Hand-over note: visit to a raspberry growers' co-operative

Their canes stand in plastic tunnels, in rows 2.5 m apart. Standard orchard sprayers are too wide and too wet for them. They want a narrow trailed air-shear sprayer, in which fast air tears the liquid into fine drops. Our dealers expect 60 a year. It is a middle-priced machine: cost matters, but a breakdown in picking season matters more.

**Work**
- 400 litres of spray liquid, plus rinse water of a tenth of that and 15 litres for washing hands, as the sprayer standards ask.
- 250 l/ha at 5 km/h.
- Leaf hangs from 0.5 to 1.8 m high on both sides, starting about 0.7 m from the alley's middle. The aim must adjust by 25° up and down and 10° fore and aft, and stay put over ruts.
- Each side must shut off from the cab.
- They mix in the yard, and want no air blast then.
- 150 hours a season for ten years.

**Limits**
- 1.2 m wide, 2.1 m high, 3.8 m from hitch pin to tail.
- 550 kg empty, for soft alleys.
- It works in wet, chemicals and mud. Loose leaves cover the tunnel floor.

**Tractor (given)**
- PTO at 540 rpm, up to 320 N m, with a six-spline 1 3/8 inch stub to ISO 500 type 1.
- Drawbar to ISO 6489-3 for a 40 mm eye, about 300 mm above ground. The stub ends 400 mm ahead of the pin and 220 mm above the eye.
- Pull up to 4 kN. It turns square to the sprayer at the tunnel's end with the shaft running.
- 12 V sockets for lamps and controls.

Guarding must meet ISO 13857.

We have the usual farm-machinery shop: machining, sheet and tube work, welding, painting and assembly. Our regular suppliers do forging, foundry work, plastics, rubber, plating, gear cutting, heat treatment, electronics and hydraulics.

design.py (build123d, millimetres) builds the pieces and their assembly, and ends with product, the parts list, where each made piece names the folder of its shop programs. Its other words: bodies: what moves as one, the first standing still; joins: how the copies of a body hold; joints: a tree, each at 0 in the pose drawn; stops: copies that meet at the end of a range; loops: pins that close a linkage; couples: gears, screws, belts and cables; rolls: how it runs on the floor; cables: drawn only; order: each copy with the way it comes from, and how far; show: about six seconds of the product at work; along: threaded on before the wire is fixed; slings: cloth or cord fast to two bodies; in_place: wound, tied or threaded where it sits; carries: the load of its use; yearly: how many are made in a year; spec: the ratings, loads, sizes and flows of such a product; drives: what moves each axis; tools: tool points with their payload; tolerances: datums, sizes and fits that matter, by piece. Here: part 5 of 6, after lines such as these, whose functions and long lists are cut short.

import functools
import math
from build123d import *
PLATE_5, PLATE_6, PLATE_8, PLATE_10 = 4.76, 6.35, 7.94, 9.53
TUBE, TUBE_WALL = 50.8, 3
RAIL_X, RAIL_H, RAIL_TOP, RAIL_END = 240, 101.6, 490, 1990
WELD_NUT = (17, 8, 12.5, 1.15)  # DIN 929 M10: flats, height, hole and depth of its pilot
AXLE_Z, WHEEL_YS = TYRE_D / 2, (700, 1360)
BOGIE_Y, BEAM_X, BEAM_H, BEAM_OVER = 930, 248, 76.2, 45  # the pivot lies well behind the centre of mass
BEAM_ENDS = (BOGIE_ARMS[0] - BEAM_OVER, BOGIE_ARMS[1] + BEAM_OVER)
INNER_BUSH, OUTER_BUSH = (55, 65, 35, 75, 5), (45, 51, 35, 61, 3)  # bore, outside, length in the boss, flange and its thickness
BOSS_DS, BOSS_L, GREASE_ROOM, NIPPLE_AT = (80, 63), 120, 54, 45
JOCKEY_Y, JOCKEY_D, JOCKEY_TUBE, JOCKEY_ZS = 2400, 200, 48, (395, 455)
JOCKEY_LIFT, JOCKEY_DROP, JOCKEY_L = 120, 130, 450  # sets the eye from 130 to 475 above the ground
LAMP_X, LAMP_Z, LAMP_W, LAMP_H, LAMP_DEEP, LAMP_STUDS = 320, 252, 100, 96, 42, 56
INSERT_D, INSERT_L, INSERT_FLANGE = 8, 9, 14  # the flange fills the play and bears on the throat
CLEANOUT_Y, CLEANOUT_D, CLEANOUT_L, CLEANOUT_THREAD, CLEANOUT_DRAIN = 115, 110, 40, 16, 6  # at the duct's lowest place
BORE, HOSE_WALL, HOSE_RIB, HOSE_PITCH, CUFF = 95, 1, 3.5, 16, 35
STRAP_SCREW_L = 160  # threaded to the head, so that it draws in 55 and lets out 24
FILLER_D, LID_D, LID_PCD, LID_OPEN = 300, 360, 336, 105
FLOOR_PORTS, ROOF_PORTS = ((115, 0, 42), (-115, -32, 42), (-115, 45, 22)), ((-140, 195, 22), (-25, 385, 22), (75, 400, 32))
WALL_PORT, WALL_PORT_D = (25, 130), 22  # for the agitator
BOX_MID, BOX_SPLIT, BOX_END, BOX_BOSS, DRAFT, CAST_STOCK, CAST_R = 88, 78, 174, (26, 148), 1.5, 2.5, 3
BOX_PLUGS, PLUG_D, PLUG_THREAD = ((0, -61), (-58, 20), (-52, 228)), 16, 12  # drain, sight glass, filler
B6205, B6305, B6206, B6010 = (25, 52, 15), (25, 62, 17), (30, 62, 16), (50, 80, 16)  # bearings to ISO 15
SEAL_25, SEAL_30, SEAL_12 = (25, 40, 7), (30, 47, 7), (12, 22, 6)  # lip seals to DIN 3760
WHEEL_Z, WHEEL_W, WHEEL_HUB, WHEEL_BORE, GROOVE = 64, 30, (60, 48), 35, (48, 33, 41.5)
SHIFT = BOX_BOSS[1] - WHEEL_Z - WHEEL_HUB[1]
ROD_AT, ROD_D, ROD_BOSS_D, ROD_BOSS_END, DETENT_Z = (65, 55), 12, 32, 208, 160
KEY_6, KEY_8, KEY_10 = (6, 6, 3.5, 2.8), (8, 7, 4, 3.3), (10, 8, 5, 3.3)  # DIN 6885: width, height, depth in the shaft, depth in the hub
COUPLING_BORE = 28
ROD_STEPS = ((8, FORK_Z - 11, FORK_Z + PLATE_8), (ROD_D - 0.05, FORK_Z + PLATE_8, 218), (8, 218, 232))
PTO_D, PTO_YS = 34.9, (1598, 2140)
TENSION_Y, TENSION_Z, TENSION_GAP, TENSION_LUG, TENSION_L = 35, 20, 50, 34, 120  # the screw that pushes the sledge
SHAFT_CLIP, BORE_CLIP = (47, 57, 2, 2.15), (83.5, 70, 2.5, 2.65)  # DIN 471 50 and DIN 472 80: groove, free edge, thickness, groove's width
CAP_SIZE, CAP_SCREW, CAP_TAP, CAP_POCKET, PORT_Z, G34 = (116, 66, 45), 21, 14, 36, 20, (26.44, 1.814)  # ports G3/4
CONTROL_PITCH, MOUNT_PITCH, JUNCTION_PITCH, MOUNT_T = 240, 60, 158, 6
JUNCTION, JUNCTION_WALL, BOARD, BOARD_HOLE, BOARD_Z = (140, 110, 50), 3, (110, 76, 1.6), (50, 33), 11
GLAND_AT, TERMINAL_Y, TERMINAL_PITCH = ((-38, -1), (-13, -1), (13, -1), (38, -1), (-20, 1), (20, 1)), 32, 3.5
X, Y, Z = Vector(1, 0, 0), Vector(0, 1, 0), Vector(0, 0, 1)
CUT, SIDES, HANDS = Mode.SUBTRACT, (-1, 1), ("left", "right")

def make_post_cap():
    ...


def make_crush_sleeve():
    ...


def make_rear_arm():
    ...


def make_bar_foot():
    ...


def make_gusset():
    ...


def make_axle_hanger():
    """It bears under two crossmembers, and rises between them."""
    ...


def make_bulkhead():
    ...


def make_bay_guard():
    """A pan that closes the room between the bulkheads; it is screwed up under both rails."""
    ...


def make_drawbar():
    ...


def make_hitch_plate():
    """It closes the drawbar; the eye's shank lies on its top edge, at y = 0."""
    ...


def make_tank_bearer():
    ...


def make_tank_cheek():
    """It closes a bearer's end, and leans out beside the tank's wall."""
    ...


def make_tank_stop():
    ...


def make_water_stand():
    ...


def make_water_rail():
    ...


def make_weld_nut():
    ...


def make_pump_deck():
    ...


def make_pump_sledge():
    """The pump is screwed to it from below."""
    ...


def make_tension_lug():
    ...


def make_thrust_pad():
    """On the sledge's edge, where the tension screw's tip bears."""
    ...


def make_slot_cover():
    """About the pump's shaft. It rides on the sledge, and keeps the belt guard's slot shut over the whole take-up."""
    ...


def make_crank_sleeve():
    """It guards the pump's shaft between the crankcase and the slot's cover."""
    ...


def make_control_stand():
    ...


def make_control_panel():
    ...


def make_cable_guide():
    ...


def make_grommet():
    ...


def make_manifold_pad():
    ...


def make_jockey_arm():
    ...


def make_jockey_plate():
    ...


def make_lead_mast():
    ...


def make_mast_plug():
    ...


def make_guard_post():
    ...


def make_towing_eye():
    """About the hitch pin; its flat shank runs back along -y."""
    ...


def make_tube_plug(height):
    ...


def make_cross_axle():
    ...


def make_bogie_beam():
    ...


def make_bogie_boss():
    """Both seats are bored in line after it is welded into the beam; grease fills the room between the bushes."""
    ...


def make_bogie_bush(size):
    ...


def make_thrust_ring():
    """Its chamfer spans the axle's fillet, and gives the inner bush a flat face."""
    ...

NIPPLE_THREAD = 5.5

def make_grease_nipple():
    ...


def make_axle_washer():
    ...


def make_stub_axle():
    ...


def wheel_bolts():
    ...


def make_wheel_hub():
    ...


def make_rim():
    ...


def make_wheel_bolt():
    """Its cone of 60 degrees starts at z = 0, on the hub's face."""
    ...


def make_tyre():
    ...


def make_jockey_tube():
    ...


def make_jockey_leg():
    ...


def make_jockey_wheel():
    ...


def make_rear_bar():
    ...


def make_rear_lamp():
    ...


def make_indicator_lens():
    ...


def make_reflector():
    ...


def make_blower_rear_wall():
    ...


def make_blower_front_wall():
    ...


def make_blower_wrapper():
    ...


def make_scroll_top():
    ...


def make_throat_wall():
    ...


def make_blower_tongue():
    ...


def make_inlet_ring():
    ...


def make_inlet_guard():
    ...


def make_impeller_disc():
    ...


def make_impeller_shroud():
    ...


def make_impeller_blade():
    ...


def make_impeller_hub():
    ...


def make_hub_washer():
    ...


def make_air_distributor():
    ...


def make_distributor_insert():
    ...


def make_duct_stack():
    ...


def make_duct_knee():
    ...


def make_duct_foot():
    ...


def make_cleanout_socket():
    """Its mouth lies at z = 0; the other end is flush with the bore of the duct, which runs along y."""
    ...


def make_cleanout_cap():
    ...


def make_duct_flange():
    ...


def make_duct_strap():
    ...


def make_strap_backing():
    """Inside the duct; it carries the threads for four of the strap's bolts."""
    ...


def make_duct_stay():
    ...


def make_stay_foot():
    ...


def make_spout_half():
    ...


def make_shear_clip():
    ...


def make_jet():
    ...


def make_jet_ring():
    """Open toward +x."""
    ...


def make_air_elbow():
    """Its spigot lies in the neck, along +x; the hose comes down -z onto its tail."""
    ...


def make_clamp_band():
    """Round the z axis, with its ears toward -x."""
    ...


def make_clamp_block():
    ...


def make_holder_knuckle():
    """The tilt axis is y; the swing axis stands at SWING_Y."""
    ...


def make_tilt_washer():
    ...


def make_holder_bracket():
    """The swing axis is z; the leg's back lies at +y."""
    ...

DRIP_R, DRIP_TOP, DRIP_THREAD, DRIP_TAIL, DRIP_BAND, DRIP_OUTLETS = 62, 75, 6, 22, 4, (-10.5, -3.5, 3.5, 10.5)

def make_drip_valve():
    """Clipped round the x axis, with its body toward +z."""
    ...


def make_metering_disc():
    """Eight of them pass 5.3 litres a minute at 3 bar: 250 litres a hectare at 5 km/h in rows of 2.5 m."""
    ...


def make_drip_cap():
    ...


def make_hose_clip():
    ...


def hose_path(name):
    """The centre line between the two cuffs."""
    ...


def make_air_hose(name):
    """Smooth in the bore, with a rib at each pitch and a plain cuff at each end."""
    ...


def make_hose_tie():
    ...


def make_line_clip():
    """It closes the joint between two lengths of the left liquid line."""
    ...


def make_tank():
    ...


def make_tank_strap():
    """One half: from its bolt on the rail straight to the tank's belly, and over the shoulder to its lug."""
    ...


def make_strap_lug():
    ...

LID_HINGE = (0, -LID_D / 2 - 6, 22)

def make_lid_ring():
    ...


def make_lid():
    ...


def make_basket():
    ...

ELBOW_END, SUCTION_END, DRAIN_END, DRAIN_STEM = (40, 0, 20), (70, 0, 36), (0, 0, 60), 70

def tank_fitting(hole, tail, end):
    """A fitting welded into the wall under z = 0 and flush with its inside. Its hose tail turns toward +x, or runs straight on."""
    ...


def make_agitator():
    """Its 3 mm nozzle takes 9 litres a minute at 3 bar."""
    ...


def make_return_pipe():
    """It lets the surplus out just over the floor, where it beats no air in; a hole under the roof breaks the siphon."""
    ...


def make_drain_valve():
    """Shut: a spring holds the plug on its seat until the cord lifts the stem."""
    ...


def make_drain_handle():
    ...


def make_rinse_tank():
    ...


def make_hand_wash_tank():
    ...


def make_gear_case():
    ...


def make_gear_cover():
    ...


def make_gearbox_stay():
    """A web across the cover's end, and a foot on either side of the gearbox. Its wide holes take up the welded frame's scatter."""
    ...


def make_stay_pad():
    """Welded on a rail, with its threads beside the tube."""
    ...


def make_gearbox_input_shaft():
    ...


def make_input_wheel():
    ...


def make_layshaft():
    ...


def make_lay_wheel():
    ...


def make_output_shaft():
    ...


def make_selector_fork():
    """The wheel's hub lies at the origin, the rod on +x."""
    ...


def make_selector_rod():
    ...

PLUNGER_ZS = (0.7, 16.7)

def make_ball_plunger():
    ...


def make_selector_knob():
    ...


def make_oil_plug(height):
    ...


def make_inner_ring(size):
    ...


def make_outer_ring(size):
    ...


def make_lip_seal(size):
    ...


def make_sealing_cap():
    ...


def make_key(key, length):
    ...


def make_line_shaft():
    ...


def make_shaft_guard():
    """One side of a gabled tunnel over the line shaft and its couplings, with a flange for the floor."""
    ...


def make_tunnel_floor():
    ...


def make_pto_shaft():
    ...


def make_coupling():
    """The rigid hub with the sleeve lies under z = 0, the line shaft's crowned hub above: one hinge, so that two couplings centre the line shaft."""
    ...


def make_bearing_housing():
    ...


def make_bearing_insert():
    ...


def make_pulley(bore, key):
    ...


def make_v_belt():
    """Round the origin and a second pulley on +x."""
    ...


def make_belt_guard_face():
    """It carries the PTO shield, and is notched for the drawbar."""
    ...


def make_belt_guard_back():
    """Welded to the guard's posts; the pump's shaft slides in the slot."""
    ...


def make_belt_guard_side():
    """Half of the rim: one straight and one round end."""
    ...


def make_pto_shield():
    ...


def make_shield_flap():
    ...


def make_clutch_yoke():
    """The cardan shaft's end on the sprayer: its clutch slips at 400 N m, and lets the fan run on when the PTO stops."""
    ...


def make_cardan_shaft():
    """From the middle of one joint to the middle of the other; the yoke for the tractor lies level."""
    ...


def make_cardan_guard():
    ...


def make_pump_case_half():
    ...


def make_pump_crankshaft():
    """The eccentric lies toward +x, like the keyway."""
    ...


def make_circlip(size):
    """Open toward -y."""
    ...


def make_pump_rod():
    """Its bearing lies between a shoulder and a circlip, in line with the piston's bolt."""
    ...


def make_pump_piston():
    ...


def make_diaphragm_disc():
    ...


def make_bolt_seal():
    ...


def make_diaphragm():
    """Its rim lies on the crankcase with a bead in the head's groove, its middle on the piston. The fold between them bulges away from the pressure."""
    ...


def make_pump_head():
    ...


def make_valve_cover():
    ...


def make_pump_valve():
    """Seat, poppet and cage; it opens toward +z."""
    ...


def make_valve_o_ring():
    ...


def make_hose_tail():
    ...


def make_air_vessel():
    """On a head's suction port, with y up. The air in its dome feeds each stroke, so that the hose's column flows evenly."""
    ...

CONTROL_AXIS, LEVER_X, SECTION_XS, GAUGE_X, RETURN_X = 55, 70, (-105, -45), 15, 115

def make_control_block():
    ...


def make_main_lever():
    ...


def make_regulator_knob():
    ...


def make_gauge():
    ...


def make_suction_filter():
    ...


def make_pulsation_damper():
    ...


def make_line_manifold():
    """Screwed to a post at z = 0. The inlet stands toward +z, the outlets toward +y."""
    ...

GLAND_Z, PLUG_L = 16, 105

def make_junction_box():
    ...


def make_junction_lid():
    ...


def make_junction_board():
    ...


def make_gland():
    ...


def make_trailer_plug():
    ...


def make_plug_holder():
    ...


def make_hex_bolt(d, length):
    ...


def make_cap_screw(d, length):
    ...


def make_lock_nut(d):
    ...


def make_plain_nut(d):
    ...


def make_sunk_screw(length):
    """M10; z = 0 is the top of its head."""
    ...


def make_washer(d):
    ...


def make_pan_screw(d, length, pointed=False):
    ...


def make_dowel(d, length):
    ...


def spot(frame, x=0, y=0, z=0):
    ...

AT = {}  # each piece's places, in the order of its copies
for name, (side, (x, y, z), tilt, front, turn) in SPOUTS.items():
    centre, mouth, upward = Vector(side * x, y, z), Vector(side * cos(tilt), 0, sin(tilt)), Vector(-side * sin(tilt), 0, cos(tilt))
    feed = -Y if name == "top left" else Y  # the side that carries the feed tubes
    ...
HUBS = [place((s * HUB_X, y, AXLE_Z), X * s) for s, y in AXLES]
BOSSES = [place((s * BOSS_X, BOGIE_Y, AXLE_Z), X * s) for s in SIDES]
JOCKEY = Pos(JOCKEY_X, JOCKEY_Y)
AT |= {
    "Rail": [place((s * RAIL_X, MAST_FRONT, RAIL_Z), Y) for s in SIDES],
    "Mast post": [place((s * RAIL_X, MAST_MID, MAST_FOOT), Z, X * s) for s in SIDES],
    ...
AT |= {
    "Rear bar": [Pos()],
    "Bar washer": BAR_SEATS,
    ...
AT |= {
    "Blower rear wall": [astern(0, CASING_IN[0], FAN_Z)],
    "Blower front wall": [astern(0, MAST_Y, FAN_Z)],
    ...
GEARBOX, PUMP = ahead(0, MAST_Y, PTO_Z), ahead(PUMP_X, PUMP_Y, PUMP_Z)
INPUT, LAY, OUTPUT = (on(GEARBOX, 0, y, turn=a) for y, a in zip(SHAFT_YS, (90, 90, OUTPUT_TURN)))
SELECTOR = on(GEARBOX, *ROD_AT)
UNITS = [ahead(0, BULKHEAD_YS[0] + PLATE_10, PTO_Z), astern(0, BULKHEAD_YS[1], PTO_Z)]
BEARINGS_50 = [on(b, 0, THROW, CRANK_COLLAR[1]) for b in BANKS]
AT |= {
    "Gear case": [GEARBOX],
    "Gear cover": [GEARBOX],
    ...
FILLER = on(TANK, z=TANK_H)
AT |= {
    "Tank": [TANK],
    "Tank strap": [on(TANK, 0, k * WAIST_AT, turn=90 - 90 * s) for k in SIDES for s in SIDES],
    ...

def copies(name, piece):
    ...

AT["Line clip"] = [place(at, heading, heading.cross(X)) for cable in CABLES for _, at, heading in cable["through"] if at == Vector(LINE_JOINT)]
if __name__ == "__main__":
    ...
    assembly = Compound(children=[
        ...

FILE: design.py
        *copies("Rear arm", make_rear_arm()),  # Rear arm
        *copies("Bar foot", make_bar_foot()),  # Bar foot
        *copies("Gusset", make_gusset()),  # Gusset
        *copies("Bulkhead", make_bulkhead()),  # Bulkhead
        *copies("Drawbar", make_drawbar()),  # Drawbar
        *copies("Pump deck", make_pump_deck()),  # Pump deck
        *copies("Control stand", make_control_stand()),  # Control stand
        *copies("Control panel", make_control_panel()),  # Control panel
        *copies("Shaft guard", make_shaft_guard()),  # Shaft guard
        *copies("Cable guide", make_cable_guide()),  # Cable guide
        *copies("Manifold pad", make_manifold_pad()),  # Manifold pad
        *copies("Post cap", make_post_cap()),  # Post cap
        *copies("Belt guard back", make_belt_guard_back()),  # Belt guard back
        *copies("Jockey arm", make_jockey_arm()),  # Jockey arm
        *copies("Jockey plate", make_jockey_plate()),  # Jockey plate
        *copies("Guard post", make_guard_post()),  # Guard post
        *copies("Crush sleeve", make_crush_sleeve()),  # Crush sleeve
        *copies("Plug holder", make_plug_holder()),  # Plug holder
        *copies("Bogie beam", make_bogie_beam()),  # Bogie beam
        *copies("Rear bar", make_rear_bar()),  # Rear bar
        *copies("Blower rear wall", make_blower_rear_wall()),  # Blower rear wall
        *copies("Blower front wall", make_blower_front_wall()),  # Blower front wall
        *copies("Blower wrapper", make_blower_wrapper()),  # Blower wrapper
        *copies("Throat wall", make_throat_wall()),  # Throat wall
        *copies("Blower tongue", make_blower_tongue()),  # Blower tongue
        *copies("Holder bracket", make_holder_bracket()),  # Holder bracket
        *copies("Axle hanger", make_axle_hanger()),  # Axle hanger
        *copies("Cross axle", make_cross_axle()),  # Cross axle
        *copies("Bogie boss", make_bogie_boss()),  # Bogie boss
        *copies("Axle washer", make_axle_washer()),  # Axle washer
        *copies("Hub washer", make_hub_washer()),  # Hub washer
        *copies("Duct strap", make_duct_strap()),  # Duct strap
        *copies("Duct stay", make_duct_stay()),  # Duct stay
        *copies("Stay foot", make_stay_foot()),  # Stay foot
        *copies("Clamp band", make_clamp_band()),  # Clamp band
        *copies("Clamp block", make_clamp_block()),  # Clamp block
        *copies("Inlet guard", make_inlet_guard()),  # Inlet guard
        *copies("Holder knuckle", make_holder_knuckle()),  # Holder knuckle
        *copies("Inlet ring", make_inlet_ring()),  # Inlet ring
        *copies("Impeller hub", make_impeller_hub()),  # Impeller hub
        *copies("Impeller disc", make_impeller_disc()),  # Impeller disc
        *copies("Impeller blade", make_impeller_blade()),  # Impeller blade
        *copies("Impeller shroud", make_impeller_shroud()),  # Impeller shroud
        *copies("Duct flange", make_duct_flange()),  # Duct flange
        *copies("Duct foot", make_duct_foot()),  # Duct foot
        *copies("Duct knee", make_duct_knee()),  # Duct knee
        *copies("Duct stack", make_duct_stack()),  # Duct stack
        *copies("Air distributor", make_air_distributor()),  # Air distributor
        *copies("Tank", make_tank()),  # Tank
        *copies("Tank strap", make_tank_strap()),  # Tank strap
        *copies("Shear clip", make_shear_clip()),  # Shear clip
        *copies("Spout half", make_spout_half()),  # Spout half
        *copies("Gear case", make_gear_case()),  # Gear case
        *copies("Gear cover", make_gear_cover()),  # Gear cover

        *copies("Pump case half", make_pump_case_half()),  # Pump case half
        *copies("Pump head", make_pump_head()),  # Pump head
        *copies("Valve cover", make_valve_cover()),  # Valve cover
        *copies("Input wheel", make_input_wheel()),  # Input wheel
        *copies("Layshaft", make_layshaft()),  # Layshaft
        *copies("Lay wheel", make_lay_wheel()),  # Lay wheel
        *copies("Output shaft", make_output_shaft()),  # Output shaft
        *copies("Gearbox input shaft", make_gearbox_input_shaft()),  # Gearbox input shaft
        *copies("PTO shaft", make_pto_shaft()),  # PTO shaft
        *copies("Pump crankshaft", make_pump_crankshaft()),  # Pump crankshaft
        *copies("Line shaft", make_line_shaft()),  # Line shaft
        *copies("Selector fork", make_selector_fork()),  # Selector fork
        *copies("Selector rod", make_selector_rod()),  # Selector rod
        *copies("Pump rod", make_pump_rod()),  # Pump rod
        *copies("Pump piston", make_pump_piston()),  # Pump piston
        *copies("Diaphragm disc", make_diaphragm_disc()),  # Diaphragm disc
        *copies("Belt guard face", make_belt_guard_face()),  # Belt guard face
        *copies("Belt guard side", make_belt_guard_side()),  # Belt guard side
        *copies("PTO shield", make_pto_shield()),  # PTO shield
        *copies("Junction board", make_junction_board()),  # Junction board
        *copies("Hitch plate", make_hitch_plate()),  # Hitch plate
        *copies("Tank bearer", make_tank_bearer()),  # Tank bearer
        *copies("Tank stop", make_tank_stop()),  # Tank stop
        *copies("Water stand", make_water_stand()),  # Water stand
        *copies("Water rail", make_water_rail()),  # Water rail
        *copies("Tension lug", make_tension_lug()),  # Tension lug
        *copies("Scroll top", make_scroll_top()),  # Scroll top
        *copies("Pump sledge", make_pump_sledge()),  # Pump sledge
        *copies("Thrust pad", make_thrust_pad()),  # Thrust pad
        *copies("Bay guard", make_bay_guard()),  # Bay guard
        *copies("Tunnel floor", make_tunnel_floor()),  # Tunnel floor
        *copies("Shield flap", make_shield_flap()),  # Shield flap
        *copies("Strap backing", make_strap_backing()),  # Strap backing
        *copies("Strap lug", make_strap_lug()),  # Strap lug
        *copies("Lead mast", make_lead_mast()),  # Lead mast
        *copies("Slot cover", make_slot_cover()),  # Slot cover
        *copies("Crank sleeve", make_crank_sleeve()),  # Crank sleeve
        *copies("Thrust ring", make_thrust_ring()),  # Thrust ring
        *copies("Gearbox stay", make_gearbox_stay()),  # Gearbox stay
        *copies("Stay pad", make_stay_pad()),  # Stay pad
        *copies("Tank cheek", make_tank_cheek()),  # Tank cheek
        *copies("Towing eye", make_towing_eye()),  # Towing eye
        *copies("Weld nut", make_weld_nut()),  # Weld nut
        *copies("Mast plug", make_mast_plug()),  # Mast plug
        *copies("Post plug", make_tube_plug(TUBE)),  # Post plug
        *copies("Rail plug", make_tube_plug(RAIL_H)),  # Rail plug
        *copies("Grommet", make_grommet()),  # Grommet
        *copies("Bogie bush", make_bogie_bush(OUTER_BUSH)),  # Bogie bush
        *copies("Inner bogie bush", make_bogie_bush(INNER_BUSH)),  # Inner bogie bush
        *copies("Grease nipple", make_grease_nipple()),  # Grease nipple
        *copies("Stub axle", make_stub_axle()),  # Stub axle
        *copies("Wheel hub", make_wheel_hub()),  # Wheel hub
        *copies("Rim", make_rim()),  # Rim
        *copies("Tyre", make_tyre()),  # Tyre
        *copies("Jockey tube", make_jockey_tube()),  # Jockey tube
        *copies("Jockey leg", make_jockey_leg()),  # Jockey leg
        *copies("Jockey wheel", make_jockey_wheel()),  # Jockey wheel
        *copies("Rear lamp", make_rear_lamp()),  # Rear lamp
        *copies("Indicator lens", make_indicator_lens()),  # Indicator lens
        *copies("Reflector", make_reflector()),  # Reflector
        *copies("Air elbow", make_air_elbow()),  # Air elbow
        *copies("Jet", make_jet()),  # Jet
        *copies("Anti-drip valve", make_drip_valve()),  # Anti-drip valve
        *copies("Metering disc", make_metering_disc()),  # Metering disc
        *copies("Anti-drip cap", make_drip_cap()),  # Anti-drip cap
        *copies("Hose clip", make_hose_clip()),  # Hose clip
        *copies("Hose tie", make_hose_tie()),  # Hose tie
        *copies("Line clip", make_line_clip()),  # Line clip
        *copies("Air hose low left", make_air_hose("low left")),  # Air hose low left
        *copies("Air hose low right", make_air_hose("low right")),  # Air hose low right
        *copies("Air hose waist left", make_air_hose("waist left")),  # Air hose waist left
        *copies("Air hose waist right", make_air_hose("waist right")),  # Air hose waist right
        *copies("Air hose shoulder left", make_air_hose("shoulder left")),  # Air hose shoulder left
        *copies("Air hose shoulder right", make_air_hose("shoulder right")),  # Air hose shoulder right
        *copies("Air hose top left", make_air_hose("top left")),  # Air hose top left
        *copies("Air hose top right", make_air_hose("top right")),  # Air hose top right
        *copies("Bearing 6205 inner ring", make_inner_ring(B6205)),  # Bearing 6205 inner ring
        *copies("Bearing 6205 outer ring", make_outer_ring(B6205)),  # Bearing 6205 outer ring
        *copies("Bearing 6305 inner ring", make_inner_ring(B6305)),  # Bearing 6305 inner ring
        *copies("Bearing 6305 outer ring", make_outer_ring(B6305)),  # Bearing 6305 outer ring
        *copies("Bearing 6206 inner ring", make_inner_ring(B6206)),  # Bearing 6206 inner ring
        *copies("Bearing 6206 outer ring", make_outer_ring(B6206)),  # Bearing 6206 outer ring
        *copies("Bearing 6206-2RS inner ring", make_inner_ring(B6206)),  # Bearing 6206-2RS inner ring
        *copies("Bearing 6206-2RS outer ring", make_outer_ring(B6206)),  # Bearing 6206-2RS outer ring
        *copies("Bearing 6010 inner ring", make_inner_ring(B6010)),  # Bearing 6010 inner ring
        *copies("Bearing 6010 outer ring", make_outer_ring(B6010)),  # Bearing 6010 outer ring
        *copies("Crank circlip", make_circlip(SHAFT_CLIP)),  # Crank circlip
        *copies("Rod circlip", make_circlip(BORE_CLIP)),  # Rod circlip
        *copies("Output seal", make_lip_seal(SEAL_25)),  # Output seal
        *copies("Shaft seal", make_lip_seal(SEAL_30)),  # Shaft seal
        *copies("Rod seal", make_lip_seal(SEAL_12)),  # Rod seal
        *copies("Crankcase cap", make_sealing_cap()),  # Crankcase cap
        *copies("Oil plug", make_oil_plug(8)),  # Oil plug
        *copies("Breather plug", make_oil_plug(14)),  # Breather plug
        *copies("Sight glass", make_oil_plug(6)),  # Sight glass
        *copies("Ball plunger", make_ball_plunger()),  # Ball plunger
        *copies("Selector knob", make_selector_knob()),  # Selector knob
        *copies("Key 6x36", make_key(KEY_6, 36)),  # Key 6x36
        *copies("Key 8x36", make_key(KEY_8, 36)),  # Key 8x36
        *copies("Key 8x56", make_key(KEY_8, 56)),  # Key 8x56
        *copies("Key 8x25", make_key(KEY_8, 25)),  # Key 8x25
        *copies("Key 10x36", make_key(KEY_10, 36)),  # Key 10x36
        *copies("Feather key", make_key(KEY_10, 70)),  # Feather key
        *copies("Coupling", make_coupling()),  # Coupling
        *copies("Bearing housing", make_bearing_housing()),  # Bearing housing
        *copies("Bearing insert", make_bearing_insert()),  # Bearing insert
        *copies("Drive pulley", make_pulley(PTO_D, KEY_10)),  # Drive pulley
        *copies("Pump pulley", make_pulley(COUPLING_BORE, KEY_8)),  # Pump pulley
        *copies("V-belt", make_v_belt()),  # V-belt
        *copies("Clutch yoke", make_clutch_yoke()),  # Clutch yoke
        *copies("Cardan shaft", make_cardan_shaft()),  # Cardan shaft
        *copies("Cardan guard", make_cardan_guard()),  # Cardan guard
        *copies("Diaphragm", make_diaphragm()),  # Diaphragm
        *copies("Pump valve", make_pump_valve()),  # Pump valve
        *copies("Hose tail", make_hose_tail()),  # Hose tail
        *copies("Suction air vessel", make_air_vessel()),  # Suction air vessel
        *copies("Lid ring", make_lid_ring()),  # Lid ring
        *copies("Tank lid", make_lid()),  # Tank lid
        *copies("Basket strainer", make_basket()),  # Basket strainer
        *copies("Suction outlet", tank_fitting(FLOOR_PORTS[0][2], 32, SUCTION_END)),  # Suction outlet
        *copies("Drain valve", make_drain_valve()),  # Drain valve
        *copies("Drain handle", make_drain_handle()),  # Drain handle
        *copies("Agitator", make_agitator()),  # Agitator
        *copies("Tank elbow", tank_fitting(WALL_PORT_D, 16, ELBOW_END)),  # Tank elbow
        *copies("Return pipe", make_return_pipe()),  # Return pipe
        *copies("Rinse tank", make_rinse_tank()),  # Rinse tank
        *copies("Hand-wash tank", make_hand_wash_tank()),  # Hand-wash tank
        *copies("Cleanout socket", make_cleanout_socket()),  # Cleanout socket
        *copies("Cleanout cap", make_cleanout_cap()),  # Cleanout cap
        *copies("Control block", make_control_block()),  # Control block
        *copies("Main valve lever", make_main_lever()),  # Main valve lever
        *copies("Regulator knob", make_regulator_knob()),  # Regulator knob
        *copies("Pressure gauge", make_gauge()),  # Pressure gauge
        *copies("Suction filter", make_suction_filter()),  # Suction filter
        *copies("Rinse lever", make_main_lever()),  # Rinse lever
        *copies("Pulsation damper", make_pulsation_damper()),  # Pulsation damper
        *copies("Line manifold", make_line_manifold()),  # Line manifold
        *copies("Junction box", make_junction_box()),  # Junction box
        *copies("Junction lid", make_junction_lid()),  # Junction lid
        *copies("Cable gland", make_gland()),  # Cable gland
        *copies("Lamp plug", make_trailer_plug()),  # Lamp plug
        *copies("Cab plug", make_trailer_plug()),  # Cab plug
        *copies("Axle bolt, thread lock", make_hex_bolt(16, 30)),  # Axle bolt, thread lock
        *copies("Wheel bolt", make_wheel_bolt()),  # Wheel bolt
        *copies("Jockey bolt", make_hex_bolt(10, 20)),  # Jockey bolt
        *copies("Bar bolt, thread lock", make_hex_bolt(12, 20)),  # Bar bolt, thread lock
        *copies("Casing bolt", make_hex_bolt(10, 65)),  # Casing bolt
        *copies("Hub screw, thread lock", make_hex_bolt(8, 12)),  # Hub screw, thread lock
        *copies("Impeller bolt, thread lock", make_hex_bolt(8, 25)),  # Impeller bolt, thread lock
        *copies("Flange bolt, thread lock", make_hex_bolt(10, 30)),  # Flange bolt, thread lock
        *copies("Strap bolt", make_hex_bolt(6, 16)),  # Strap bolt
        *copies("Stay bolt", make_hex_bolt(10, 70)),  # Stay bolt
        *copies("Gearbox bolt, thread lock", make_hex_bolt(10, 20)),  # Gearbox bolt, thread lock
        *copies("Gearbox stay bolt, thread lock", make_hex_bolt(10, 25)),  # Gearbox stay bolt, thread lock
        *copies("Housing bolt", make_hex_bolt(12, 25)),  # Housing bolt
        *copies("Guard screw, thread lock", make_hex_bolt(8, 16)),  # Guard screw, thread lock
        *copies("Head bolt", make_hex_bolt(10, 30)),  # Head bolt
        *copies("Distributor screw", make_hex_bolt(6, 12)),  # Distributor screw
        *copies("Pump bolt", make_hex_bolt(10, 30)),  # Pump bolt
        *copies("Tension screw", make_hex_bolt(10, TENSION_L)),  # Tension screw
        *copies("Bay screw", make_hex_bolt(6, 12)),  # Bay screw
        *copies("Water screw", make_hex_bolt(8, 16)),  # Water screw
        *copies("Tank bolt", make_hex_bolt(10, 70)),  # Tank bolt
        *copies("Panel screw", make_hex_bolt(6, 12)),  # Panel screw
        *copies("Band bolt", make_hex_bolt(6, 20)),  # Band bolt
        *copies("Tilt bolt", make_hex_bolt(10, 20)),  # Tilt bolt
        *copies("Swing bolt", make_hex_bolt(10, 25)),  # Swing bolt
        *copies("Manifold screw", make_cap_screw(5, 35)),  # Manifold screw
        *copies("Gearbox screw", make_cap_screw(6, 20)),  # Gearbox screw
        *copies("Crankcase screw", make_cap_screw(10, 45)),  # Crankcase screw
        *copies("Valve cover screw", make_cap_screw(8, 55)),  # Valve cover screw
        *copies("Strap screw", make_cap_screw(8, STRAP_SCREW_L)),  # Strap screw
        *copies("Sledge screw, thread lock", make_sunk_screw(25)),  # Sledge screw, thread lock
        *copies("Lamp nut", make_lock_nut(5)),  # Lamp nut
        *copies("Reflector nut", make_lock_nut(5)),  # Reflector nut
        *copies("Stay nut", make_lock_nut(10)),  # Stay nut
        *copies("Fork nut", make_lock_nut(8)),  # Fork nut
        *copies("Tank nut", make_lock_nut(10)),  # Tank nut
        *copies("Band nut", make_lock_nut(6)),  # Band nut
        *copies("Swing nut", make_lock_nut(10)),  # Swing nut
        *copies("Lug nut", make_lock_nut(8)),  # Lug nut
        *copies("Tension nut", make_plain_nut(10)),  # Tension nut
        *copies("Bar washer", make_washer(12)),  # Bar washer
        *copies("Flange washer", make_washer(10)),  # Flange washer
        *copies("Pump washer", make_washer(10)),  # Pump washer
        *copies("Gearbox stay washer", make_washer(10)),  # Gearbox stay washer
        *copies("Tank washer", make_washer(10)),  # Tank washer
        *copies("Tilt washer", make_tilt_washer()),  # Tilt washer
        *copies("Jet ring", make_jet_ring()),  # Jet ring
        *copies("Valve O-ring", make_valve_o_ring()),  # Valve O-ring
        *copies("Bolt seal", make_bolt_seal()),  # Bolt seal
        *copies("Diaphragm bolt, thread lock", make_hex_bolt(12, 40)),  # Diaphragm bolt, thread lock
        *copies("Distributor insert", make_distributor_insert()),  # Distributor insert
        *copies("Clip screw", make_pan_screw(2.9, 9.5, True)),  # Clip screw
        *copies("Board screw", make_pan_screw(2.9, 9.5, True)),  # Board screw
        *copies("Box screw", make_pan_screw(2.9, 9.5, True)),  # Box screw
        *copies("Lid screw", make_pan_screw(4.8, 16, True)),  # Lid screw
        *copies("Floor screw", make_pan_screw(4.8, 9.5, True)),  # Floor screw
        *copies("Flap screw", make_pan_screw(4.8, 9.5, True)),  # Flap screw
        *copies("Reflector screw", make_pan_screw(5, 16)),  # Reflector screw
        *copies("Dowel", make_dowel(6, 16)),  # Dowel
        *copies("Cover dowel", make_dowel(6, 30)),  # Cover dowel
        *copies("Tilt stop pin", make_dowel(6, 16)),  # Tilt stop pin
        *copies("Swing stop pin", make_dowel(6, 12)),  # Swing stop pin
    ])

MILD, S355, C45, STAINLESS, IRON = "mild steel S235", "structural steel S355", "steel C45", "stainless steel 304", "cast iron"
GEAR_STEEL, SHAFT_STEEL, ALLOY = "case-hardening steel 16MnCr5", "alloy steel 42CrMo4", "aluminium 6061-T6"
RED, CAST_RED, TANK_RED, ZINC = "#a8231f paint", "#8f2a22 paint", "#b3272d plastic", "zinc steel"
FLAKE = "zinc flake steel"
BLACK, DUCT_BLACK, SPOUT_GREY = "black plastic", "#303133 plastic", "#828a92 plastic"


def made(material, finish, **more):
    return {"material": material, "finish": finish, **more}


def bought(what, finish=None, material=None, grams=None, **more):
    return {k: v for k, v in {"bought": what, "finish": finish, "material": material, "grams": grams, **more}.items() if v}


def air_hose(name):
    length = hose_path(name).length + 2 * CUFF
    return bought(f"ribbed air hose {BORE} mm, {round(length, -1):.0f} long", "#26262a plastic", "TPU", round(0.9 * length), flexible=True)


def inside(d, pitch, start, end):
    return {"male": False, "d": d, "pitch": pitch, "from": start, "to": end}


def outside(d, pitch, start, end):
    return {"male": True, "d": d, "pitch": pitch, "from": start, "to": end}


MOUNT_INSERTS = [inside(6, 1, (s * MOUNT_PITCH / 2, 0, 0), (s * MOUNT_PITCH / 2, 0, MOUNT_T)) for s in SIDES]
CARDAN_UNIT = "telescopic PTO cardan shaft with 80 degree wide-angle joint, friction and overrunning clutch 400 N m, guard and sprung locking pins, 1 3/8 inch six splines, 21 kW, 740 to 1100 between its joints"
FILTER_UNIT = "suction filter 1 1/4 inch, 30 mesh, with three-way change-over valve and two M6 inserts"
PIECES = {
    "Rail": made(MILD, RED),
    "Mast post": made(MILD, RED),
    "Crossmember": made(MILD, RED),
    "Mast tie": made(MILD, RED),
    "Rear arm": made(MILD, RED),
    "Bar foot": made(MILD, RED),
    "Gusset": made(MILD, RED),
    "Bulkhead": made(MILD, RED),
    "Drawbar": made(MILD, RED),
    "Pump deck": made(MILD, RED),
    "Control stand": made(MILD, RED),
    "Control panel": made(MILD, RED),
    "Shaft guard": made(MILD, RED),
    "Cable guide": made(MILD, RED),
    "Manifold pad": made(MILD, RED),
    "Post cap": made(MILD, RED),
    "Belt guard back": made(MILD, RED),
    "Jockey arm": made(MILD, RED),
    "Jockey plate": made(MILD, RED),
    "Guard post": made(MILD, RED),
    "Crush sleeve": made(MILD, RED),
    "Plug holder": made(MILD, RED),
    "Bogie beam": made(S355, RED),
    "Rear bar": made(MILD, RED),
    "Blower rear wall": made(MILD, RED),
    "Blower front wall": made(MILD, RED),
    "Blower wrapper": made(MILD, RED),
    "Throat wall": made(MILD, RED),
    "Blower tongue": made(MILD, RED),
    "Holder bracket": made(MILD, RED),
    "Axle hanger": made(MILD, RED),
    "Cross axle": made(S355, RED),
    "Bogie boss": made(S355, RED),
    "Axle washer": made(MILD, ZINC),
    "Hub washer": made(MILD, ZINC),
    "Duct strap": made(MILD, ZINC),
    "Duct stay": made(MILD, ZINC),
    "Stay foot": made(MILD, ZINC),
    "Clamp band": made(MILD, ZINC),
    "Clamp block": made(MILD, ZINC),
    "Inlet guard": made(MILD, ZINC),
    "Holder knuckle": made(S355, ZINC),
    "Inlet ring": made("steel DC01", ZINC),
    "Impeller hub": made(C45, ZINC),
    "Impeller disc": made("aluminium 5052-H32", "aluminium"),
    "Impeller blade": made("aluminium 5052-H32", "aluminium"),
    "Impeller shroud": made("aluminium 5052-H32", "aluminium"),
    "Duct flange": made("HDPE", DUCT_BLACK),
    "Duct foot": made("HDPE", DUCT_BLACK),
    "Duct knee": made("HDPE", DUCT_BLACK),
    "Duct stack": made("HDPE", DUCT_BLACK),
    "Air distributor": made("HDPE", TANK_RED),
    "Tank": made("HDPE", TANK_RED),
    "Tank strap": made(STAINLESS, "stainless steel", flexible=True),
    "Shear clip": made(STAINLESS, "stainless steel"),
    "Spout half": made("PP", SPOUT_GREY),
    "Gear case": made(IRON, CAST_RED),
    "Gear cover": made(IRON, CAST_RED),
    "Pump case half": made(IRON, CAST_RED),
    "Pump head": made(IRON, CAST_RED),
    "Valve cover": made(IRON, CAST_RED),
    "Input wheel": made(GEAR_STEEL, "steel"),
    "Layshaft": made(GEAR_STEEL, "steel"),
    "Lay wheel": made(GEAR_STEEL, "steel"),
    "Output shaft": made(GEAR_STEEL, "steel"),
    "Gearbox input shaft": made(SHAFT_STEEL, "steel"),
    "PTO shaft": made(SHAFT_STEEL, "steel"),
    "Pump crankshaft": made(SHAFT_STEEL, "steel"),
    "Line shaft": made(C45, "black paint"),
    "Selector fork": made(S355, "steel"),
    "Selector rod": made(STAINLESS, "stainless steel", threads=[outside(d, 1.25, (0, 0, a), (0, 0, b)) for d, a, b in ROD_STEPS[::2]]),
    "Pump rod": made(ALLOY, "aluminium"),
    "Pump piston": made(ALLOY, "aluminium"),
    "Diaphragm disc": made(STAINLESS, "stainless steel"),
    "Belt guard face": made(MILD, "black paint"),
    "Belt guard side": made(MILD, "black paint"),
    "PTO shield": made(MILD, "black paint"),
    "Junction board": made("FR4", "green plastic"),
    "Hitch plate": made(MILD, RED),
    "Tank bearer": made(MILD, RED),
    "Tank stop": made(MILD, RED),
    "Water stand": made(MILD, RED),
    "Water rail": made(MILD, RED),
    "Tension lug": made(MILD, RED, threads=[inside(10, 1.5, (0, TENSION_Z, 0), (0, TENSION_Z, PLATE_10))]),
    "Scroll top": made(MILD, RED),
    "Pump sledge": made(MILD, ZINC),
    "Thrust pad": made(MILD, ZINC),
    "Bay guard": made(MILD, "black paint"),
    "Tunnel floor": made(MILD, "black paint"),
    "Shield flap": made(MILD, "black paint"),
    "Strap backing": made(MILD, ZINC),
    "Strap lug": made(STAINLESS, "stainless steel"),
    "Lead mast": made(MILD, RED),
    "Slot cover": made(MILD, ZINC),
    "Crank sleeve": made(MILD, ZINC),
    "Thrust ring": made(S355, ZINC),
    "Gearbox stay": made(MILD, ZINC),
    "Stay pad": made(MILD, RED),
    "Tank cheek": made(S355, RED),
    "Towing eye": bought("forged weld-on towing eye 40 mm with flat shank 50 x 40", RED, "steel"),
    "Weld nut": bought("hexagon weld nut DIN 929 M10", RED, "steel", threads=[inside(10, 1.5, (0, 0, -WELD_NUT[3]), (0, 0, WELD_NUT[1]))]),
    "Mast plug": bought("ribbed round tube plug 25.4", BLACK, "LDPE", 3),
    "Post plug": bought("ribbed tube plug 50.8 x 50.8", BLACK, "LDPE", 12),
    "Rail plug": bought("ribbed tube plug 101.6 x 50.8", BLACK, "LDPE", 22),
    "Grommet": bought("push-in cable grommet 8 x 13, for 3 mm sheet", "black rubber", "rubber EPDM", 1),
    "Bogie bush": bought("self-lubricating flanged bronze bush with graphite plugs, 45 x 51 x 38", "bronze", "phosphor bronze"),
    "Inner bogie bush": bought("self-lubricating flanged bronze bush with graphite plugs, 55 x 65 x 40", "bronze", "phosphor bronze"),
    "Grease nipple": bought("grease nipple DIN 71412 A M6 x 1", ZINC, "steel", threads=[outside(6, 1, (0, 0, 0), (0, 0, -NIPPLE_THREAD))]),
    "Stub axle": bought("stub axle with hub on two tapered roller bearings, 4 x 100, 500 kg", "steel", "steel"),
    "Wheel hub": bought("stub axle with hub on two tapered roller bearings, 4 x 100, 500 kg", "black paint", "cast iron", threads=[inside(12, 1.5, (x, y, 0), (x, y, -14)) for x, y in wheel_bolts()]),
    "Rim": bought("wheel 23 x 9.50-12 with pneumatic turf tyre", RED, "steel"),
    "Tyre": bought("wheel 23 x 9.50-12 with pneumatic turf tyre", "#4a4440 rubber", "rubber", 7500),
    "Jockey tube": bought("telescopic jockey wheel 200 x 50 with self-locking screw jack, 250 kg", ZINC, "steel"),
    "Jockey leg": bought("telescopic jockey wheel 200 x 50 with self-locking screw jack, 250 kg", ZINC, "steel"),
    "Jockey wheel": bought("telescopic jockey wheel 200 x 50 with self-locking screw jack, 250 kg", "black rubber", "rubber", 1400),
    "Rear lamp": bought("trailer lamp 12 V, tail 5 W, stop 21 W, indicator 21 W", "#8e1512 plastic", "acrylic", 160, threads=[outside(5, 0.8, (0, s * LAMP_STUDS / 2, 0), (0, s * LAMP_STUDS / 2, -12)) for s in SIDES]),
    "Indicator lens": bought("trailer lamp 12 V, tail 5 W, stop 21 W, indicator 21 W", "#d98a10 plastic", "acrylic", 25),
    "Reflector": bought("red triangle reflector", "#e81c1c plastic", "acrylic", 45),
    "Air elbow": bought("air hose elbow 95 mm, 90 degrees", SPOUT_GREY, "PP", 220),
    "Jet": bought("air-shear spray jet, ceramic orifice 1.5 mm", "stainless steel", "stainless steel 304"),
    "Anti-drip valve": bought("anti-drip diaphragm valve with four outlets and pipe clip", BLACK, "PA6-GF30", 30, threads=[outside(18, 1.5, (0, 0, DRIP_TOP), (0, 0, DRIP_TOP - DRIP_THREAD))]),
    "Metering disc": bought("ceramic metering disc 15 mm, orifice 1.0 mm", "white plastic", "ceramic", 1),
    "Anti-drip cap": bought("spring cap of the anti-drip valve, 0.7 bar", "#2a62c0 plastic", "PA6-GF30", 4, threads=[inside(18, 1.5, (0, 0, -DRIP_THREAD), (0, 0, 0))]),
    "Hose clip": bought("worm-drive hose clip 90-110 with locating lip", "stainless steel", "stainless steel 304", 30, flexible=True),
    "Hose tie": bought("cable tie 7 x 450", BLACK, "PA6", 4, flexible=True),
    "Line clip": bought("hose joiner 16 mm with worm-drive clip", "stainless steel", "stainless steel 304", 18),
    "Air hose low left": air_hose("low left"),
    "Air hose low right": air_hose("low right"),
    "Air hose waist left": air_hose("waist left"),
    "Air hose waist right": air_hose("waist right"),
    "Air hose shoulder left": air_hose("shoulder left"),
    "Air hose shoulder right": air_hose("shoulder right"),
    "Air hose top left": air_hose("top left"),
    "Air hose top right": air_hose("top right"),
    "Bearing 6205 inner ring": bought("ball bearing 6205 C3, 25 x 52 x 15", "steel", "bearing steel 100Cr6", 40),
    "Bearing 6205 outer ring": bought("ball bearing 6205 C3, 25 x 52 x 15", "steel", "bearing steel 100Cr6", 88),
    "Bearing 6305 inner ring": bought("ball bearing 6305 C3, 25 x 62 x 17", "steel", "bearing steel 100Cr6", 70),
    "Bearing 6305 outer ring": bought("ball bearing 6305 C3, 25 x 62 x 17", "steel", "bearing steel 100Cr6", 160),
    "Bearing 6206 inner ring": bought("ball bearing 6206 C3, 30 x 62 x 16", "steel", "bearing steel 100Cr6", 65),
    "Bearing 6206 outer ring": bought("ball bearing 6206 C3, 30 x 62 x 16", "steel", "bearing steel 100Cr6", 135),
    "Bearing 6206-2RS inner ring": bought("sealed ball bearing 6206-2RS, 30 x 62 x 16, greased for life", "steel", "bearing steel 100Cr6", 65),
    "Bearing 6206-2RS outer ring": bought("sealed ball bearing 6206-2RS, 30 x 62 x 16, greased for life", "steel", "bearing steel 100Cr6", 135),
    "Bearing 6010 inner ring": bought("sealed ball bearing 6010-2RS C3, 50 x 80 x 16, greased for life", "steel", "bearing steel 100Cr6", 90),
    "Bearing 6010 outer ring": bought("sealed ball bearing 6010-2RS C3, 50 x 80 x 16, greased for life", "steel", "bearing steel 100Cr6", 170),
    "Crank circlip": bought("circlip DIN 471 50 x 2", "blackened steel", "spring steel"),
    "Rod circlip": bought("circlip DIN 472 80 x 2.5", "blackened steel", "spring steel"),
    "Output seal": bought("radial lip seal 25 x 40 x 7", "black rubber", "rubber NBR", 8),
    "Shaft seal": bought("radial lip seal 30 x 47 x 7", "black rubber", "rubber NBR", 11),
    "Rod seal": bought("radial lip seal 12 x 22 x 6", "black rubber", "rubber NBR", 3),
    "Crankcase cap": bought("sealing cap 47 x 7", "black rubber", "rubber NBR", 12),
    "Oil plug": bought("oil plug M16 x 1.5 with sealing ring", ZINC, "steel", threads=[outside(PLUG_D, 1.5, (0, 0, 0), (0, 0, -PLUG_THREAD))]),
    "Breather plug": bought("oil filler plug M16 x 1.5 with breather and sealing ring", ZINC, "steel", threads=[outside(PLUG_D, 1.5, (0, 0, 0), (0, 0, -PLUG_THREAD))]),
    "Sight glass": bought("oil sight glass M16 x 1.5 with sealing ring", "clear", "PA6", 6, threads=[outside(PLUG_D, 1.5, (0, 0, 0), (0, 0, -PLUG_THREAD))]),
    "Ball plunger": bought("spring ball plunger M8 x 16, 38 to 61 N, with sealing thread lock", ZINC, "steel", threads=[outside(8, 1.25, (0, 0, PLUNGER_ZS[1]), (0, 0, PLUNGER_ZS[0]))]),
    "Selector knob": bought("knob M8", BLACK, "bakelite", 25, threads=[inside(8, 1.25, (0, 0, 0), (0, 0, 15))]),
    "Key 6x36": bought("parallel key DIN 6885 A 6 x 6 x 36", "steel", "steel C45"),
    "Key 8x36": bought("parallel key DIN 6885 A 8 x 7 x 36", "steel", "steel C45"),
    "Key 8x56": bought("parallel key DIN 6885 A 8 x 7 x 56", "steel", "steel C45"),
    "Key 8x25": bought("parallel key DIN 6885 A 8 x 7 x 25", "steel", "steel C45"),
    "Key 10x36": bought("parallel key DIN 6885 A 10 x 8 x 36", "steel", "steel C45"),
    "Feather key": bought("parallel key DIN 6885 A 10 x 8 x 70", "steel", "steel C45"),
    "Coupling": bought("flex-rigid gear coupling for a floating shaft, 630 N m, rigid clamp hub bore 28, crowned clamp hub bore 31.75", "steel", "steel"),
    "Bearing housing": bought("flange ball bearing unit UCF207-22 with clamp collar", "dark grey paint", "cast iron"),
    "Bearing insert": bought("flange ball bearing unit UCF207-22 with clamp collar", "steel", "bearing steel 100Cr6"),
    "Drive pulley": bought("V-belt pulley 2 SPA 150 with split taper clamp bush, bore 34.9", "blackened steel", "cast iron"),
    "Pump pulley": bought("V-belt pulley 2 SPA 150 with split taper clamp bush, bore 28", "blackened steel", "cast iron"),
    "V-belt": bought("V-belt SPA 957", "black rubber", "rubber CR", 110),
    "Clutch yoke": bought(CARDAN_UNIT, "steel", "steel", 5500),
    "Cardan shaft": bought(CARDAN_UNIT, "steel", "steel", 12000),
    "Cardan guard": bought(CARDAN_UNIT, "#e2b400 plastic", "HDPE", 1500),
    "Diaphragm": bought("convoluted pump diaphragm 142 mm with rim bead, polyurethane", "#d8b23a rubber", "TPU", 73, flexible=True),
    "Pump valve": bought("pump check valve 40 mm with spring", "white plastic", "acetal (POM)", 18),
    "Hose tail": bought("hose tail G3/4 x 25 with O-ring", BLACK, "PA6-GF30", 20, threads=[outside(*G34, (0, 0, 0), (0, 0, -13))]),
    "Suction air vessel": bought("suction air vessel 0.3 l with union nut G3/4, O-ring and hose tail 25", BLACK, "PA6-GF30", 190, threads=[outside(*G34, (0, 0, 0), (0, 0, -13))]),
    "Lid ring": bought("hinged tank lid 300 mm with ring, gasket, catch and breather", BLACK, "PP", 300),
    "Tank lid": bought("hinged tank lid 300 mm with ring, gasket, catch and breather", BLACK, "PP", 420),
    "Basket strainer": bought("basket strainer 300 mm, 1 mm mesh", "white plastic", "PP", 380),
    "Suction outlet": bought("weld-in tank elbow 1 1/4 inch with hose tail", BLACK, "HDPE", 70),
    "Drain valve": bought("weld-in tank drain valve 1 1/4 inch, spring-shut, opened by a cord", BLACK, "HDPE", 90),
    "Drain handle": bought("weld-in pull handle with catch for a drain valve's cord", "red plastic", "HDPE", 30),
    "Agitator": bought("weld-in venturi agitator with elbow, nozzle 3 mm", BLACK, "HDPE", 50),
    "Tank elbow": bought("weld-in tank elbow 1/2 inch", BLACK, "HDPE", 22),
    "Return pipe": bought("weld-in tank elbow 1 inch with hose tail and vented dip pipe 32 x 670", BLACK, "HDPE", 210),
    "Rinse tank": bought("rinse water tank 40 l with vented cap, ears and outlet elbow", "white plastic", "HDPE", 3600),
    "Hand-wash tank": bought("hand-wash tank 15 l with vented cap, ears and tap", "white plastic", "HDPE", 1700),
    "Cleanout socket": bought("weld-in cleanout socket 110 mm", DUCT_BLACK, "HDPE", threads=[outside(CLEANOUT_D, 4, (0, 0, 0), (0, 0, -CLEANOUT_THREAD))]),
    "Cleanout cap": bought("screw cap 110 mm with drain hole", DUCT_BLACK, "HDPE", threads=[inside(CLEANOUT_D, 4, (0, 0, -CLEANOUT_THREAD), (0, 0, 0))]),
    "Control block": bought("sprayer control block: main valve, regulator, 15 bar relief, pressure filter, two solenoid section valves 12 V 18 W", BLACK, "PA6-GF30", 2600, threads=[inside(13.16, 1.337, (GAUGE_X, 50, CONTROL_AXIS), (GAUGE_X, 38, CONTROL_AXIS))]),
    "Main valve lever": bought("sprayer control block: main valve, regulator, 15 bar relief, pressure filter, two solenoid section valves 12 V 18 W", "red plastic", "PA6-GF30", 45),
    "Regulator knob": bought("sprayer control block: main valve, regulator, 15 bar relief, pressure filter, two solenoid section valves 12 V 18 W", "red plastic", "PA6-GF30", 60),
    "Pressure gauge": bought("pressure gauge 63 mm, 25 bar, G1/4", "stainless steel", "stainless steel 304", 210, threads=[outside(13.16, 1.337, (0, 0, 0), (0, 0, -11))]),
    "Suction filter": bought(FILTER_UNIT, BLACK, "PP", 950, threads=MOUNT_INSERTS),
    "Rinse lever": bought(FILTER_UNIT, "#2a62c0 plastic", "PA6-GF30", 45),
    "Pulsation damper": bought("diaphragm pulsation damper with tee, charged to 2 bar, two M6 inserts", BLACK, "PA6-GF30", 900, threads=MOUNT_INSERTS),
    "Line manifold": bought("four-way hose manifold 20 bar", BLACK, "PA6-GF30", 110),
    "Junction box": bought("junction box 140 x 110 x 53, IP65, with vent", "light grey plastic", "PC", 160, threads=[inside(16, 1.5, (x, s * JUNCTION[1] / 2, GLAND_Z), (x, s * (JUNCTION[1] / 2 - JUNCTION_WALL), GLAND_Z)) for x, s in GLAND_AT]),
    "Junction lid": bought("junction box 140 x 110 x 53, IP65, with vent", "light grey plastic", "PC", 55),
    "Cable gland": bought("GLAND M16"),
    "Lamp plug": bought("seven-pole plug 12 V, ISO 1724", BLACK, "PA6", 110),
    "Cab plug": bought("seven-pole plug 12 V, ISO 3732", "light grey plastic", "PA6", 110),
    "Axle bolt, thread lock": bought("ISO4017 M16x30", FLAKE),
    "Wheel bolt": bought("wheel bolt M12 x 1.5 with 60 degree cone seat, class 10.9", FLAKE, "steel", threads=[outside(12, 1.5, (0, 0, 0), (0, 0, -18))]),
    "Jockey bolt": bought("ISO4017 M10x20", FLAKE),
    "Bar bolt, thread lock": bought("ISO4017 M12x20", FLAKE),
    "Casing bolt": bought("ISO4017 M10x65", FLAKE),
    "Hub screw, thread lock": bought("ISO4017 M8x12", FLAKE),
    "Impeller bolt, thread lock": bought("ISO4017 M8x25", FLAKE),
    "Flange bolt, thread lock": bought("ISO4017 M10x30", FLAKE),
    "Strap bolt": bought("ISO4017 M6x16", FLAKE),
    "Stay bolt": bought("ISO4017 M10x70", FLAKE),
    "Gearbox bolt, thread lock": bought("ISO4017 M10x20", FLAKE),
    "Gearbox stay bolt, thread lock": bought("ISO4017 M10x25", FLAKE),
    "Housing bolt": bought("ISO4017 M12x25", FLAKE),
    "Guard screw, thread lock": bought("ISO4017 M8x16", FLAKE),
    "Head bolt": bought("ISO4017 M10x30", FLAKE),
    "Distributor screw": bought("ISO4017 M6x12", FLAKE),
    "Pump bolt": bought("ISO4017 M10x30", FLAKE),
    "Tension screw": bought("ISO4017 M10x120", FLAKE),
    "Bay screw": bought("ISO4017 M6x12", FLAKE),
    "Water screw": bought("ISO4017 M8x16", FLAKE),
    "Tank bolt": bought("ISO4017 M10x70", FLAKE),
    "Panel screw": bought("ISO4017 M6x12", FLAKE),
    "Band bolt": bought("ISO4017 M6x20", FLAKE),
    "Tilt bolt": bought("ISO4017 M10x20", FLAKE),

    "Swing bolt": bought("ISO4017 M10x25", FLAKE),
    "Manifold screw": bought("ISO4762 M5x35", FLAKE),
    "Gearbox screw": bought("ISO4762 M6x20", FLAKE),
    "Crankcase screw": bought("ISO4762 M10x45", FLAKE),
    "Valve cover screw": bought("ISO4762 M8x55", FLAKE),
    "Strap screw": bought(f"fully threaded socket cap screw M8 x {STRAP_SCREW_L}", "stainless steel", "stainless steel 316", threads=[outside(8, 1.25, (0, 0, 0), (0, 0, -STRAP_SCREW_L))]),
    "Sledge screw, thread lock": bought("ISO10642 M10x25", FLAKE),
    "Lamp nut": bought("ISO7040 M5", FLAKE),
    "Reflector nut": bought("ISO7040 M5", FLAKE),
    "Stay nut": bought("ISO7040 M10", FLAKE),
    "Fork nut": bought("ISO7040 M8", FLAKE),
    "Tank nut": bought("ISO7040 M10", FLAKE),
    "Band nut": bought("ISO7040 M6", FLAKE),
    "Swing nut": bought("ISO7040 M10", FLAKE),
    "Lug nut": bought("ISO7040 M8", "stainless steel", "stainless steel 316"),
    "Tension nut": bought("ISO4032 M10", FLAKE),
    "Bar washer": bought("ISO7089 M12", FLAKE),
    "Flange washer": bought("ISO7089 M10", FLAKE),
    "Pump washer": bought("ISO7089 M10", FLAKE),
    "Gearbox stay washer": bought("ISO7089 M10", FLAKE),
    "Tank washer": bought("ISO7089 M10", FLAKE),
    "Tilt washer": bought("conical spring washer DIN 6796 M10", FLAKE, "spring steel"),
    "Jet ring": bought("DIN6799 4", "stainless steel"),
    "Valve O-ring": bought("ORING 40x2.5", "black rubber", "rubber FKM"),
    "Bolt seal": bought("bonded seal 12.7 x 19 x 1.5, stainless steel and FKM", "stainless steel", "stainless steel 316"),
    "Diaphragm bolt, thread lock": bought("ISO4017 M12x40", "stainless steel", "stainless steel 316"),
    "Distributor insert": bought("knurled press-in insert M6 with flange", "brass", "brass C360", threads=[inside(6, 1, (0, 0, 0), (0, 0, -INSERT_L))]),
    "Clip screw": bought("TAPPING 2.9x9.5"),
    "Board screw": bought("TAPPING 2.9x9.5"),
    "Box screw": bought("TAPPING 2.9x9.5"),
    "Lid screw": bought("TAPPING 4.8x16"),
    "Floor screw": bought("TAPPING 4.8x9.5"),
    "Flap screw": bought("TAPPING 4.8x9.5"),
    "Reflector screw": bought("ISO7045 M5x16"),
    "Dowel": bought("ISO2338 6x16"),
    "Cover dowel": bought("ISO2338 6x30"),
    "Tilt stop pin": bought("ISO2338 6x16"),
    "Swing stop pin": bought("ISO2338 6x12"),
}
for name, entry in PIECES.items():
    if "bought" not in entry:
        entry["folder"] = name.lower().replace(" ", "_")


def of(name, *numbers):
    """The names of these copies of a piece, or of all."""
    return [f"{name}-{k}" for k in numbers or range(1, len(AT[name]) + 1)]


def every(*pieces):
    return [copy for name in pieces for copy in of(name)]


def share(k, parts, *pieces):
    """The k-th of so many equal shares of each piece's copies, from 0."""
    return [copy for name in pieces for copy in of(name)[k * len(AT[name]) // parts:(k + 1) * len(AT[name]) // parts]]


def where(copy):
    name, _, k = copy.rpartition("-")
    return AT[name][int(k) - 1]


def way(copy, local=Z):
    return spot(where(copy), *local) - where(copy).position


def put(names, travel, start=None):
    """Steps that bring copies in from start, or each along its own axis; those from one side share a step."""
    steps = {}
    for copy in names:
        steps.setdefault(tuple(round(v, 5) + 0 for v in start or way(copy)), []).append(copy)
    return [{"put": group, "from": side, "travel": travel} for side, group in steps.items()]


def singly(names, travel, start=None):
    return [step for copy in names for step in put([copy], travel, start)]


def via(names, travel, *moves):
    """Steps that bring each copy along its own axis, after further moves; x counts away from the machine's middle."""
    side = lambda copy: math.copysign(1, where(copy).position.X + 0.1)
    return [{"put": [copy], "path": [way(copy) * travel, *(Vector(x * side(copy), y, z) for x, y, z in moves)]} for copy in names]


def group(name, *steps):
    return [{"group": name, "steps": [step for part in steps for step in part]}]


def first(*names):
    return [{"put": list(names)}]


def joined(kind, these, those):
    """Joins copy to copy; the shorter list serves equal shares of the longer."""
    count = max(len(these), len(those))
    return [[these[k * len(these) // count], those[k * len(those) // count], kind] for k in range(count)]


def hinge(name, parent, child, at, axis, **more):
    return {"name": name, "type": "hinge", "on": parent, "moves": child, "at": at, "axis": axis, **more}


def bearing(size, *numbers):
    return of(f"Bearing {size} inner ring", *numbers) + of(f"Bearing {size} outer ring", *numbers)


WHEELS = ("rear left wheel", "front left wheel", "rear right wheel", "front right wheel")
GAP = RAIL_TOP - RAIL_H - AXLE_Z
BOGIE_ROCK = [math.copysign(int(10 * math.degrees(math.asin(GAP / math.hypot(end, BEAM_H / 2)) - math.atan2(BEAM_H / 2, abs(end)))) / 10, end) for end in BEAM_ENDS]

bodies = {
    "frame": of("Rail"),
    **{f"{hand} bogie": share(k, 2, "Bogie beam", "Bogie boss", "Bogie bush", "Inner bogie bush", "Grease nipple", "Stub axle") for k, hand in enumerate(HANDS)},
    **{name: share(k, 4, "Wheel hub", "Rim", "Tyre", "Wheel bolt") for k, name in enumerate(WHEELS)},
    "jockey leg": of("Jockey leg"),
    "jockey wheel": of("Jockey wheel"),
    "drive line": every("PTO shaft", "Clutch yoke", "Drive pulley", "Key 10x36", "Bearing insert", "Coupling", "Line shaft", "Gearbox input shaft", "Feather key", "Key 8x56", "Bearing 6206 inner ring")
    + of("Bearing 6205 inner ring", 1),
    "input wheel": of("Input wheel"),
    "selector": every("Selector rod", "Selector fork", "Fork nut", "Selector knob"),
    "layshaft": every("Layshaft", "Lay wheel", "Key 8x25", "Bearing 6305 inner ring") + of("Bearing 6205 inner ring", 3),
    "impeller": every("Output shaft", "Impeller hub", "Impeller disc", "Impeller blade", "Impeller shroud", "Hub screw, thread lock", "Hub washer", "Impeller bolt, thread lock")
    + of("Key 6x36") + of("Bearing 6205 inner ring", 2, 4),
    "pump crank": every("Pump crankshaft", "Pump pulley", "Bearing 6010 inner ring", "Crank circlip", "Key 8x36", "Bearing 6206-2RS inner ring"),
    **{f"{hand} pump rod": share(k, 2, "Pump rod", "Bearing 6010 outer ring", "Rod circlip", "Pump piston", "Diaphragm disc", "Bolt seal", "Diaphragm bolt, thread lock") for k, hand in enumerate(HANDS)},
    "tank lid": of("Tank lid"),
    "main valve": of("Main valve lever"),
    "rinse valve": of("Rinse lever"),
    "regulator": of("Regulator knob"),
}

joints = [
    *[hinge(f"{hand} bogie", "frame", f"{hand} bogie", spot(BOSSES[k], z=BOSS_L / 2), X, range=BOGIE_ROCK, holds_by="load") for k, hand in enumerate(HANDS)],
    *[hinge(name, f"{HANDS[k // 2]} bogie", name, HUBS[k].position, X) for k, name in enumerate(WHEELS)],
    {"name": "jack", "type": "slide", "on": "frame", "moves": "jockey leg", "at": spot(JOCKEY, z=450), "axis": Z, "range": [-JOCKEY_DROP, JOCKEY_LIFT], "holds_by": ["Jockey tube-1", "Jockey leg-1"]},
    hinge("jockey wheel", "jockey leg", "jockey wheel", spot(JOCKEY, z=JOCKEY_D / 2), X),
    hinge("PTO", "frame", "drive line", spot(UNITS[1], z=20), Y),
    {"name": "sliding wheel", "type": "slide", "on": "drive line", "moves": "input wheel", "at": spot(INPUT, z=WHEEL_Z), "axis": Y, "range": [0, SHIFT]},
    {"name": "fan selector", "type": "slide", "on": "frame", "moves": "selector", "at": spot(SELECTOR, z=DETENT_Z), "axis": Y, "range": [0, SHIFT], "holds_by": ["Ball plunger-1", "Selector rod-1"]},
    hinge("layshaft", "frame", "layshaft", spot(LAY, z=BOX_BOSS[0]), Y),
    hinge("impeller", "frame", "impeller", spot(OUTPUT, z=BOX_BOSS[0]), Y),
    hinge("pump crank", "frame", "pump crank", PUMP.position, Y),
    *[hinge(f"{hand} pump rod", "pump crank", f"{hand} pump rod", spot(BEARINGS_50[k], z=B6010[2] / 2), Y) for k, hand in enumerate(HANDS)],
    hinge("tank lid", "frame", "tank lid", spot(FILLER, *LID_HINGE), X, range=[0, LID_OPEN], holds_by="hand"),
    hinge("main valve", "frame", "main valve", AT["Main valve lever"][0].position, Y, range=[0, 90], holds_by=["Control block-1", "Main valve lever-1"]),
    hinge("rinse valve", "frame", "rinse valve", AT["Rinse lever"][0].position, Y, range=[0, 90], holds_by=["Suction filter-1", "Rinse lever-1"]),
    hinge("regulator", "frame", "regulator", AT["Regulator knob"][0].position, X, holds_by=["Control block-1", "Regulator knob-1"]),
]

stops = [{"joint": f"{hand} bogie", "at": end, "between": [f"Bogie beam-{k}", f"Rail-{k}"]} for k, hand in enumerate(HANDS, 1) for end in BOGIE_ROCK]

joins = [
    # MIG fillet welds; the frame is coated afterwards
    *joined("weld", of("Rail"), of("Mast post")), *joined("weld", of("Rear arm"), of("Mast post")), *joined("weld", of("Rear arm"), of("Bar foot")),
    *joined("weld", of("Gusset"), of("Mast post")), *joined("weld", of("Gusset"), of("Rail")), *joined("weld", of("Axle hanger"), of("Crossmember", 1, 2) * 2),
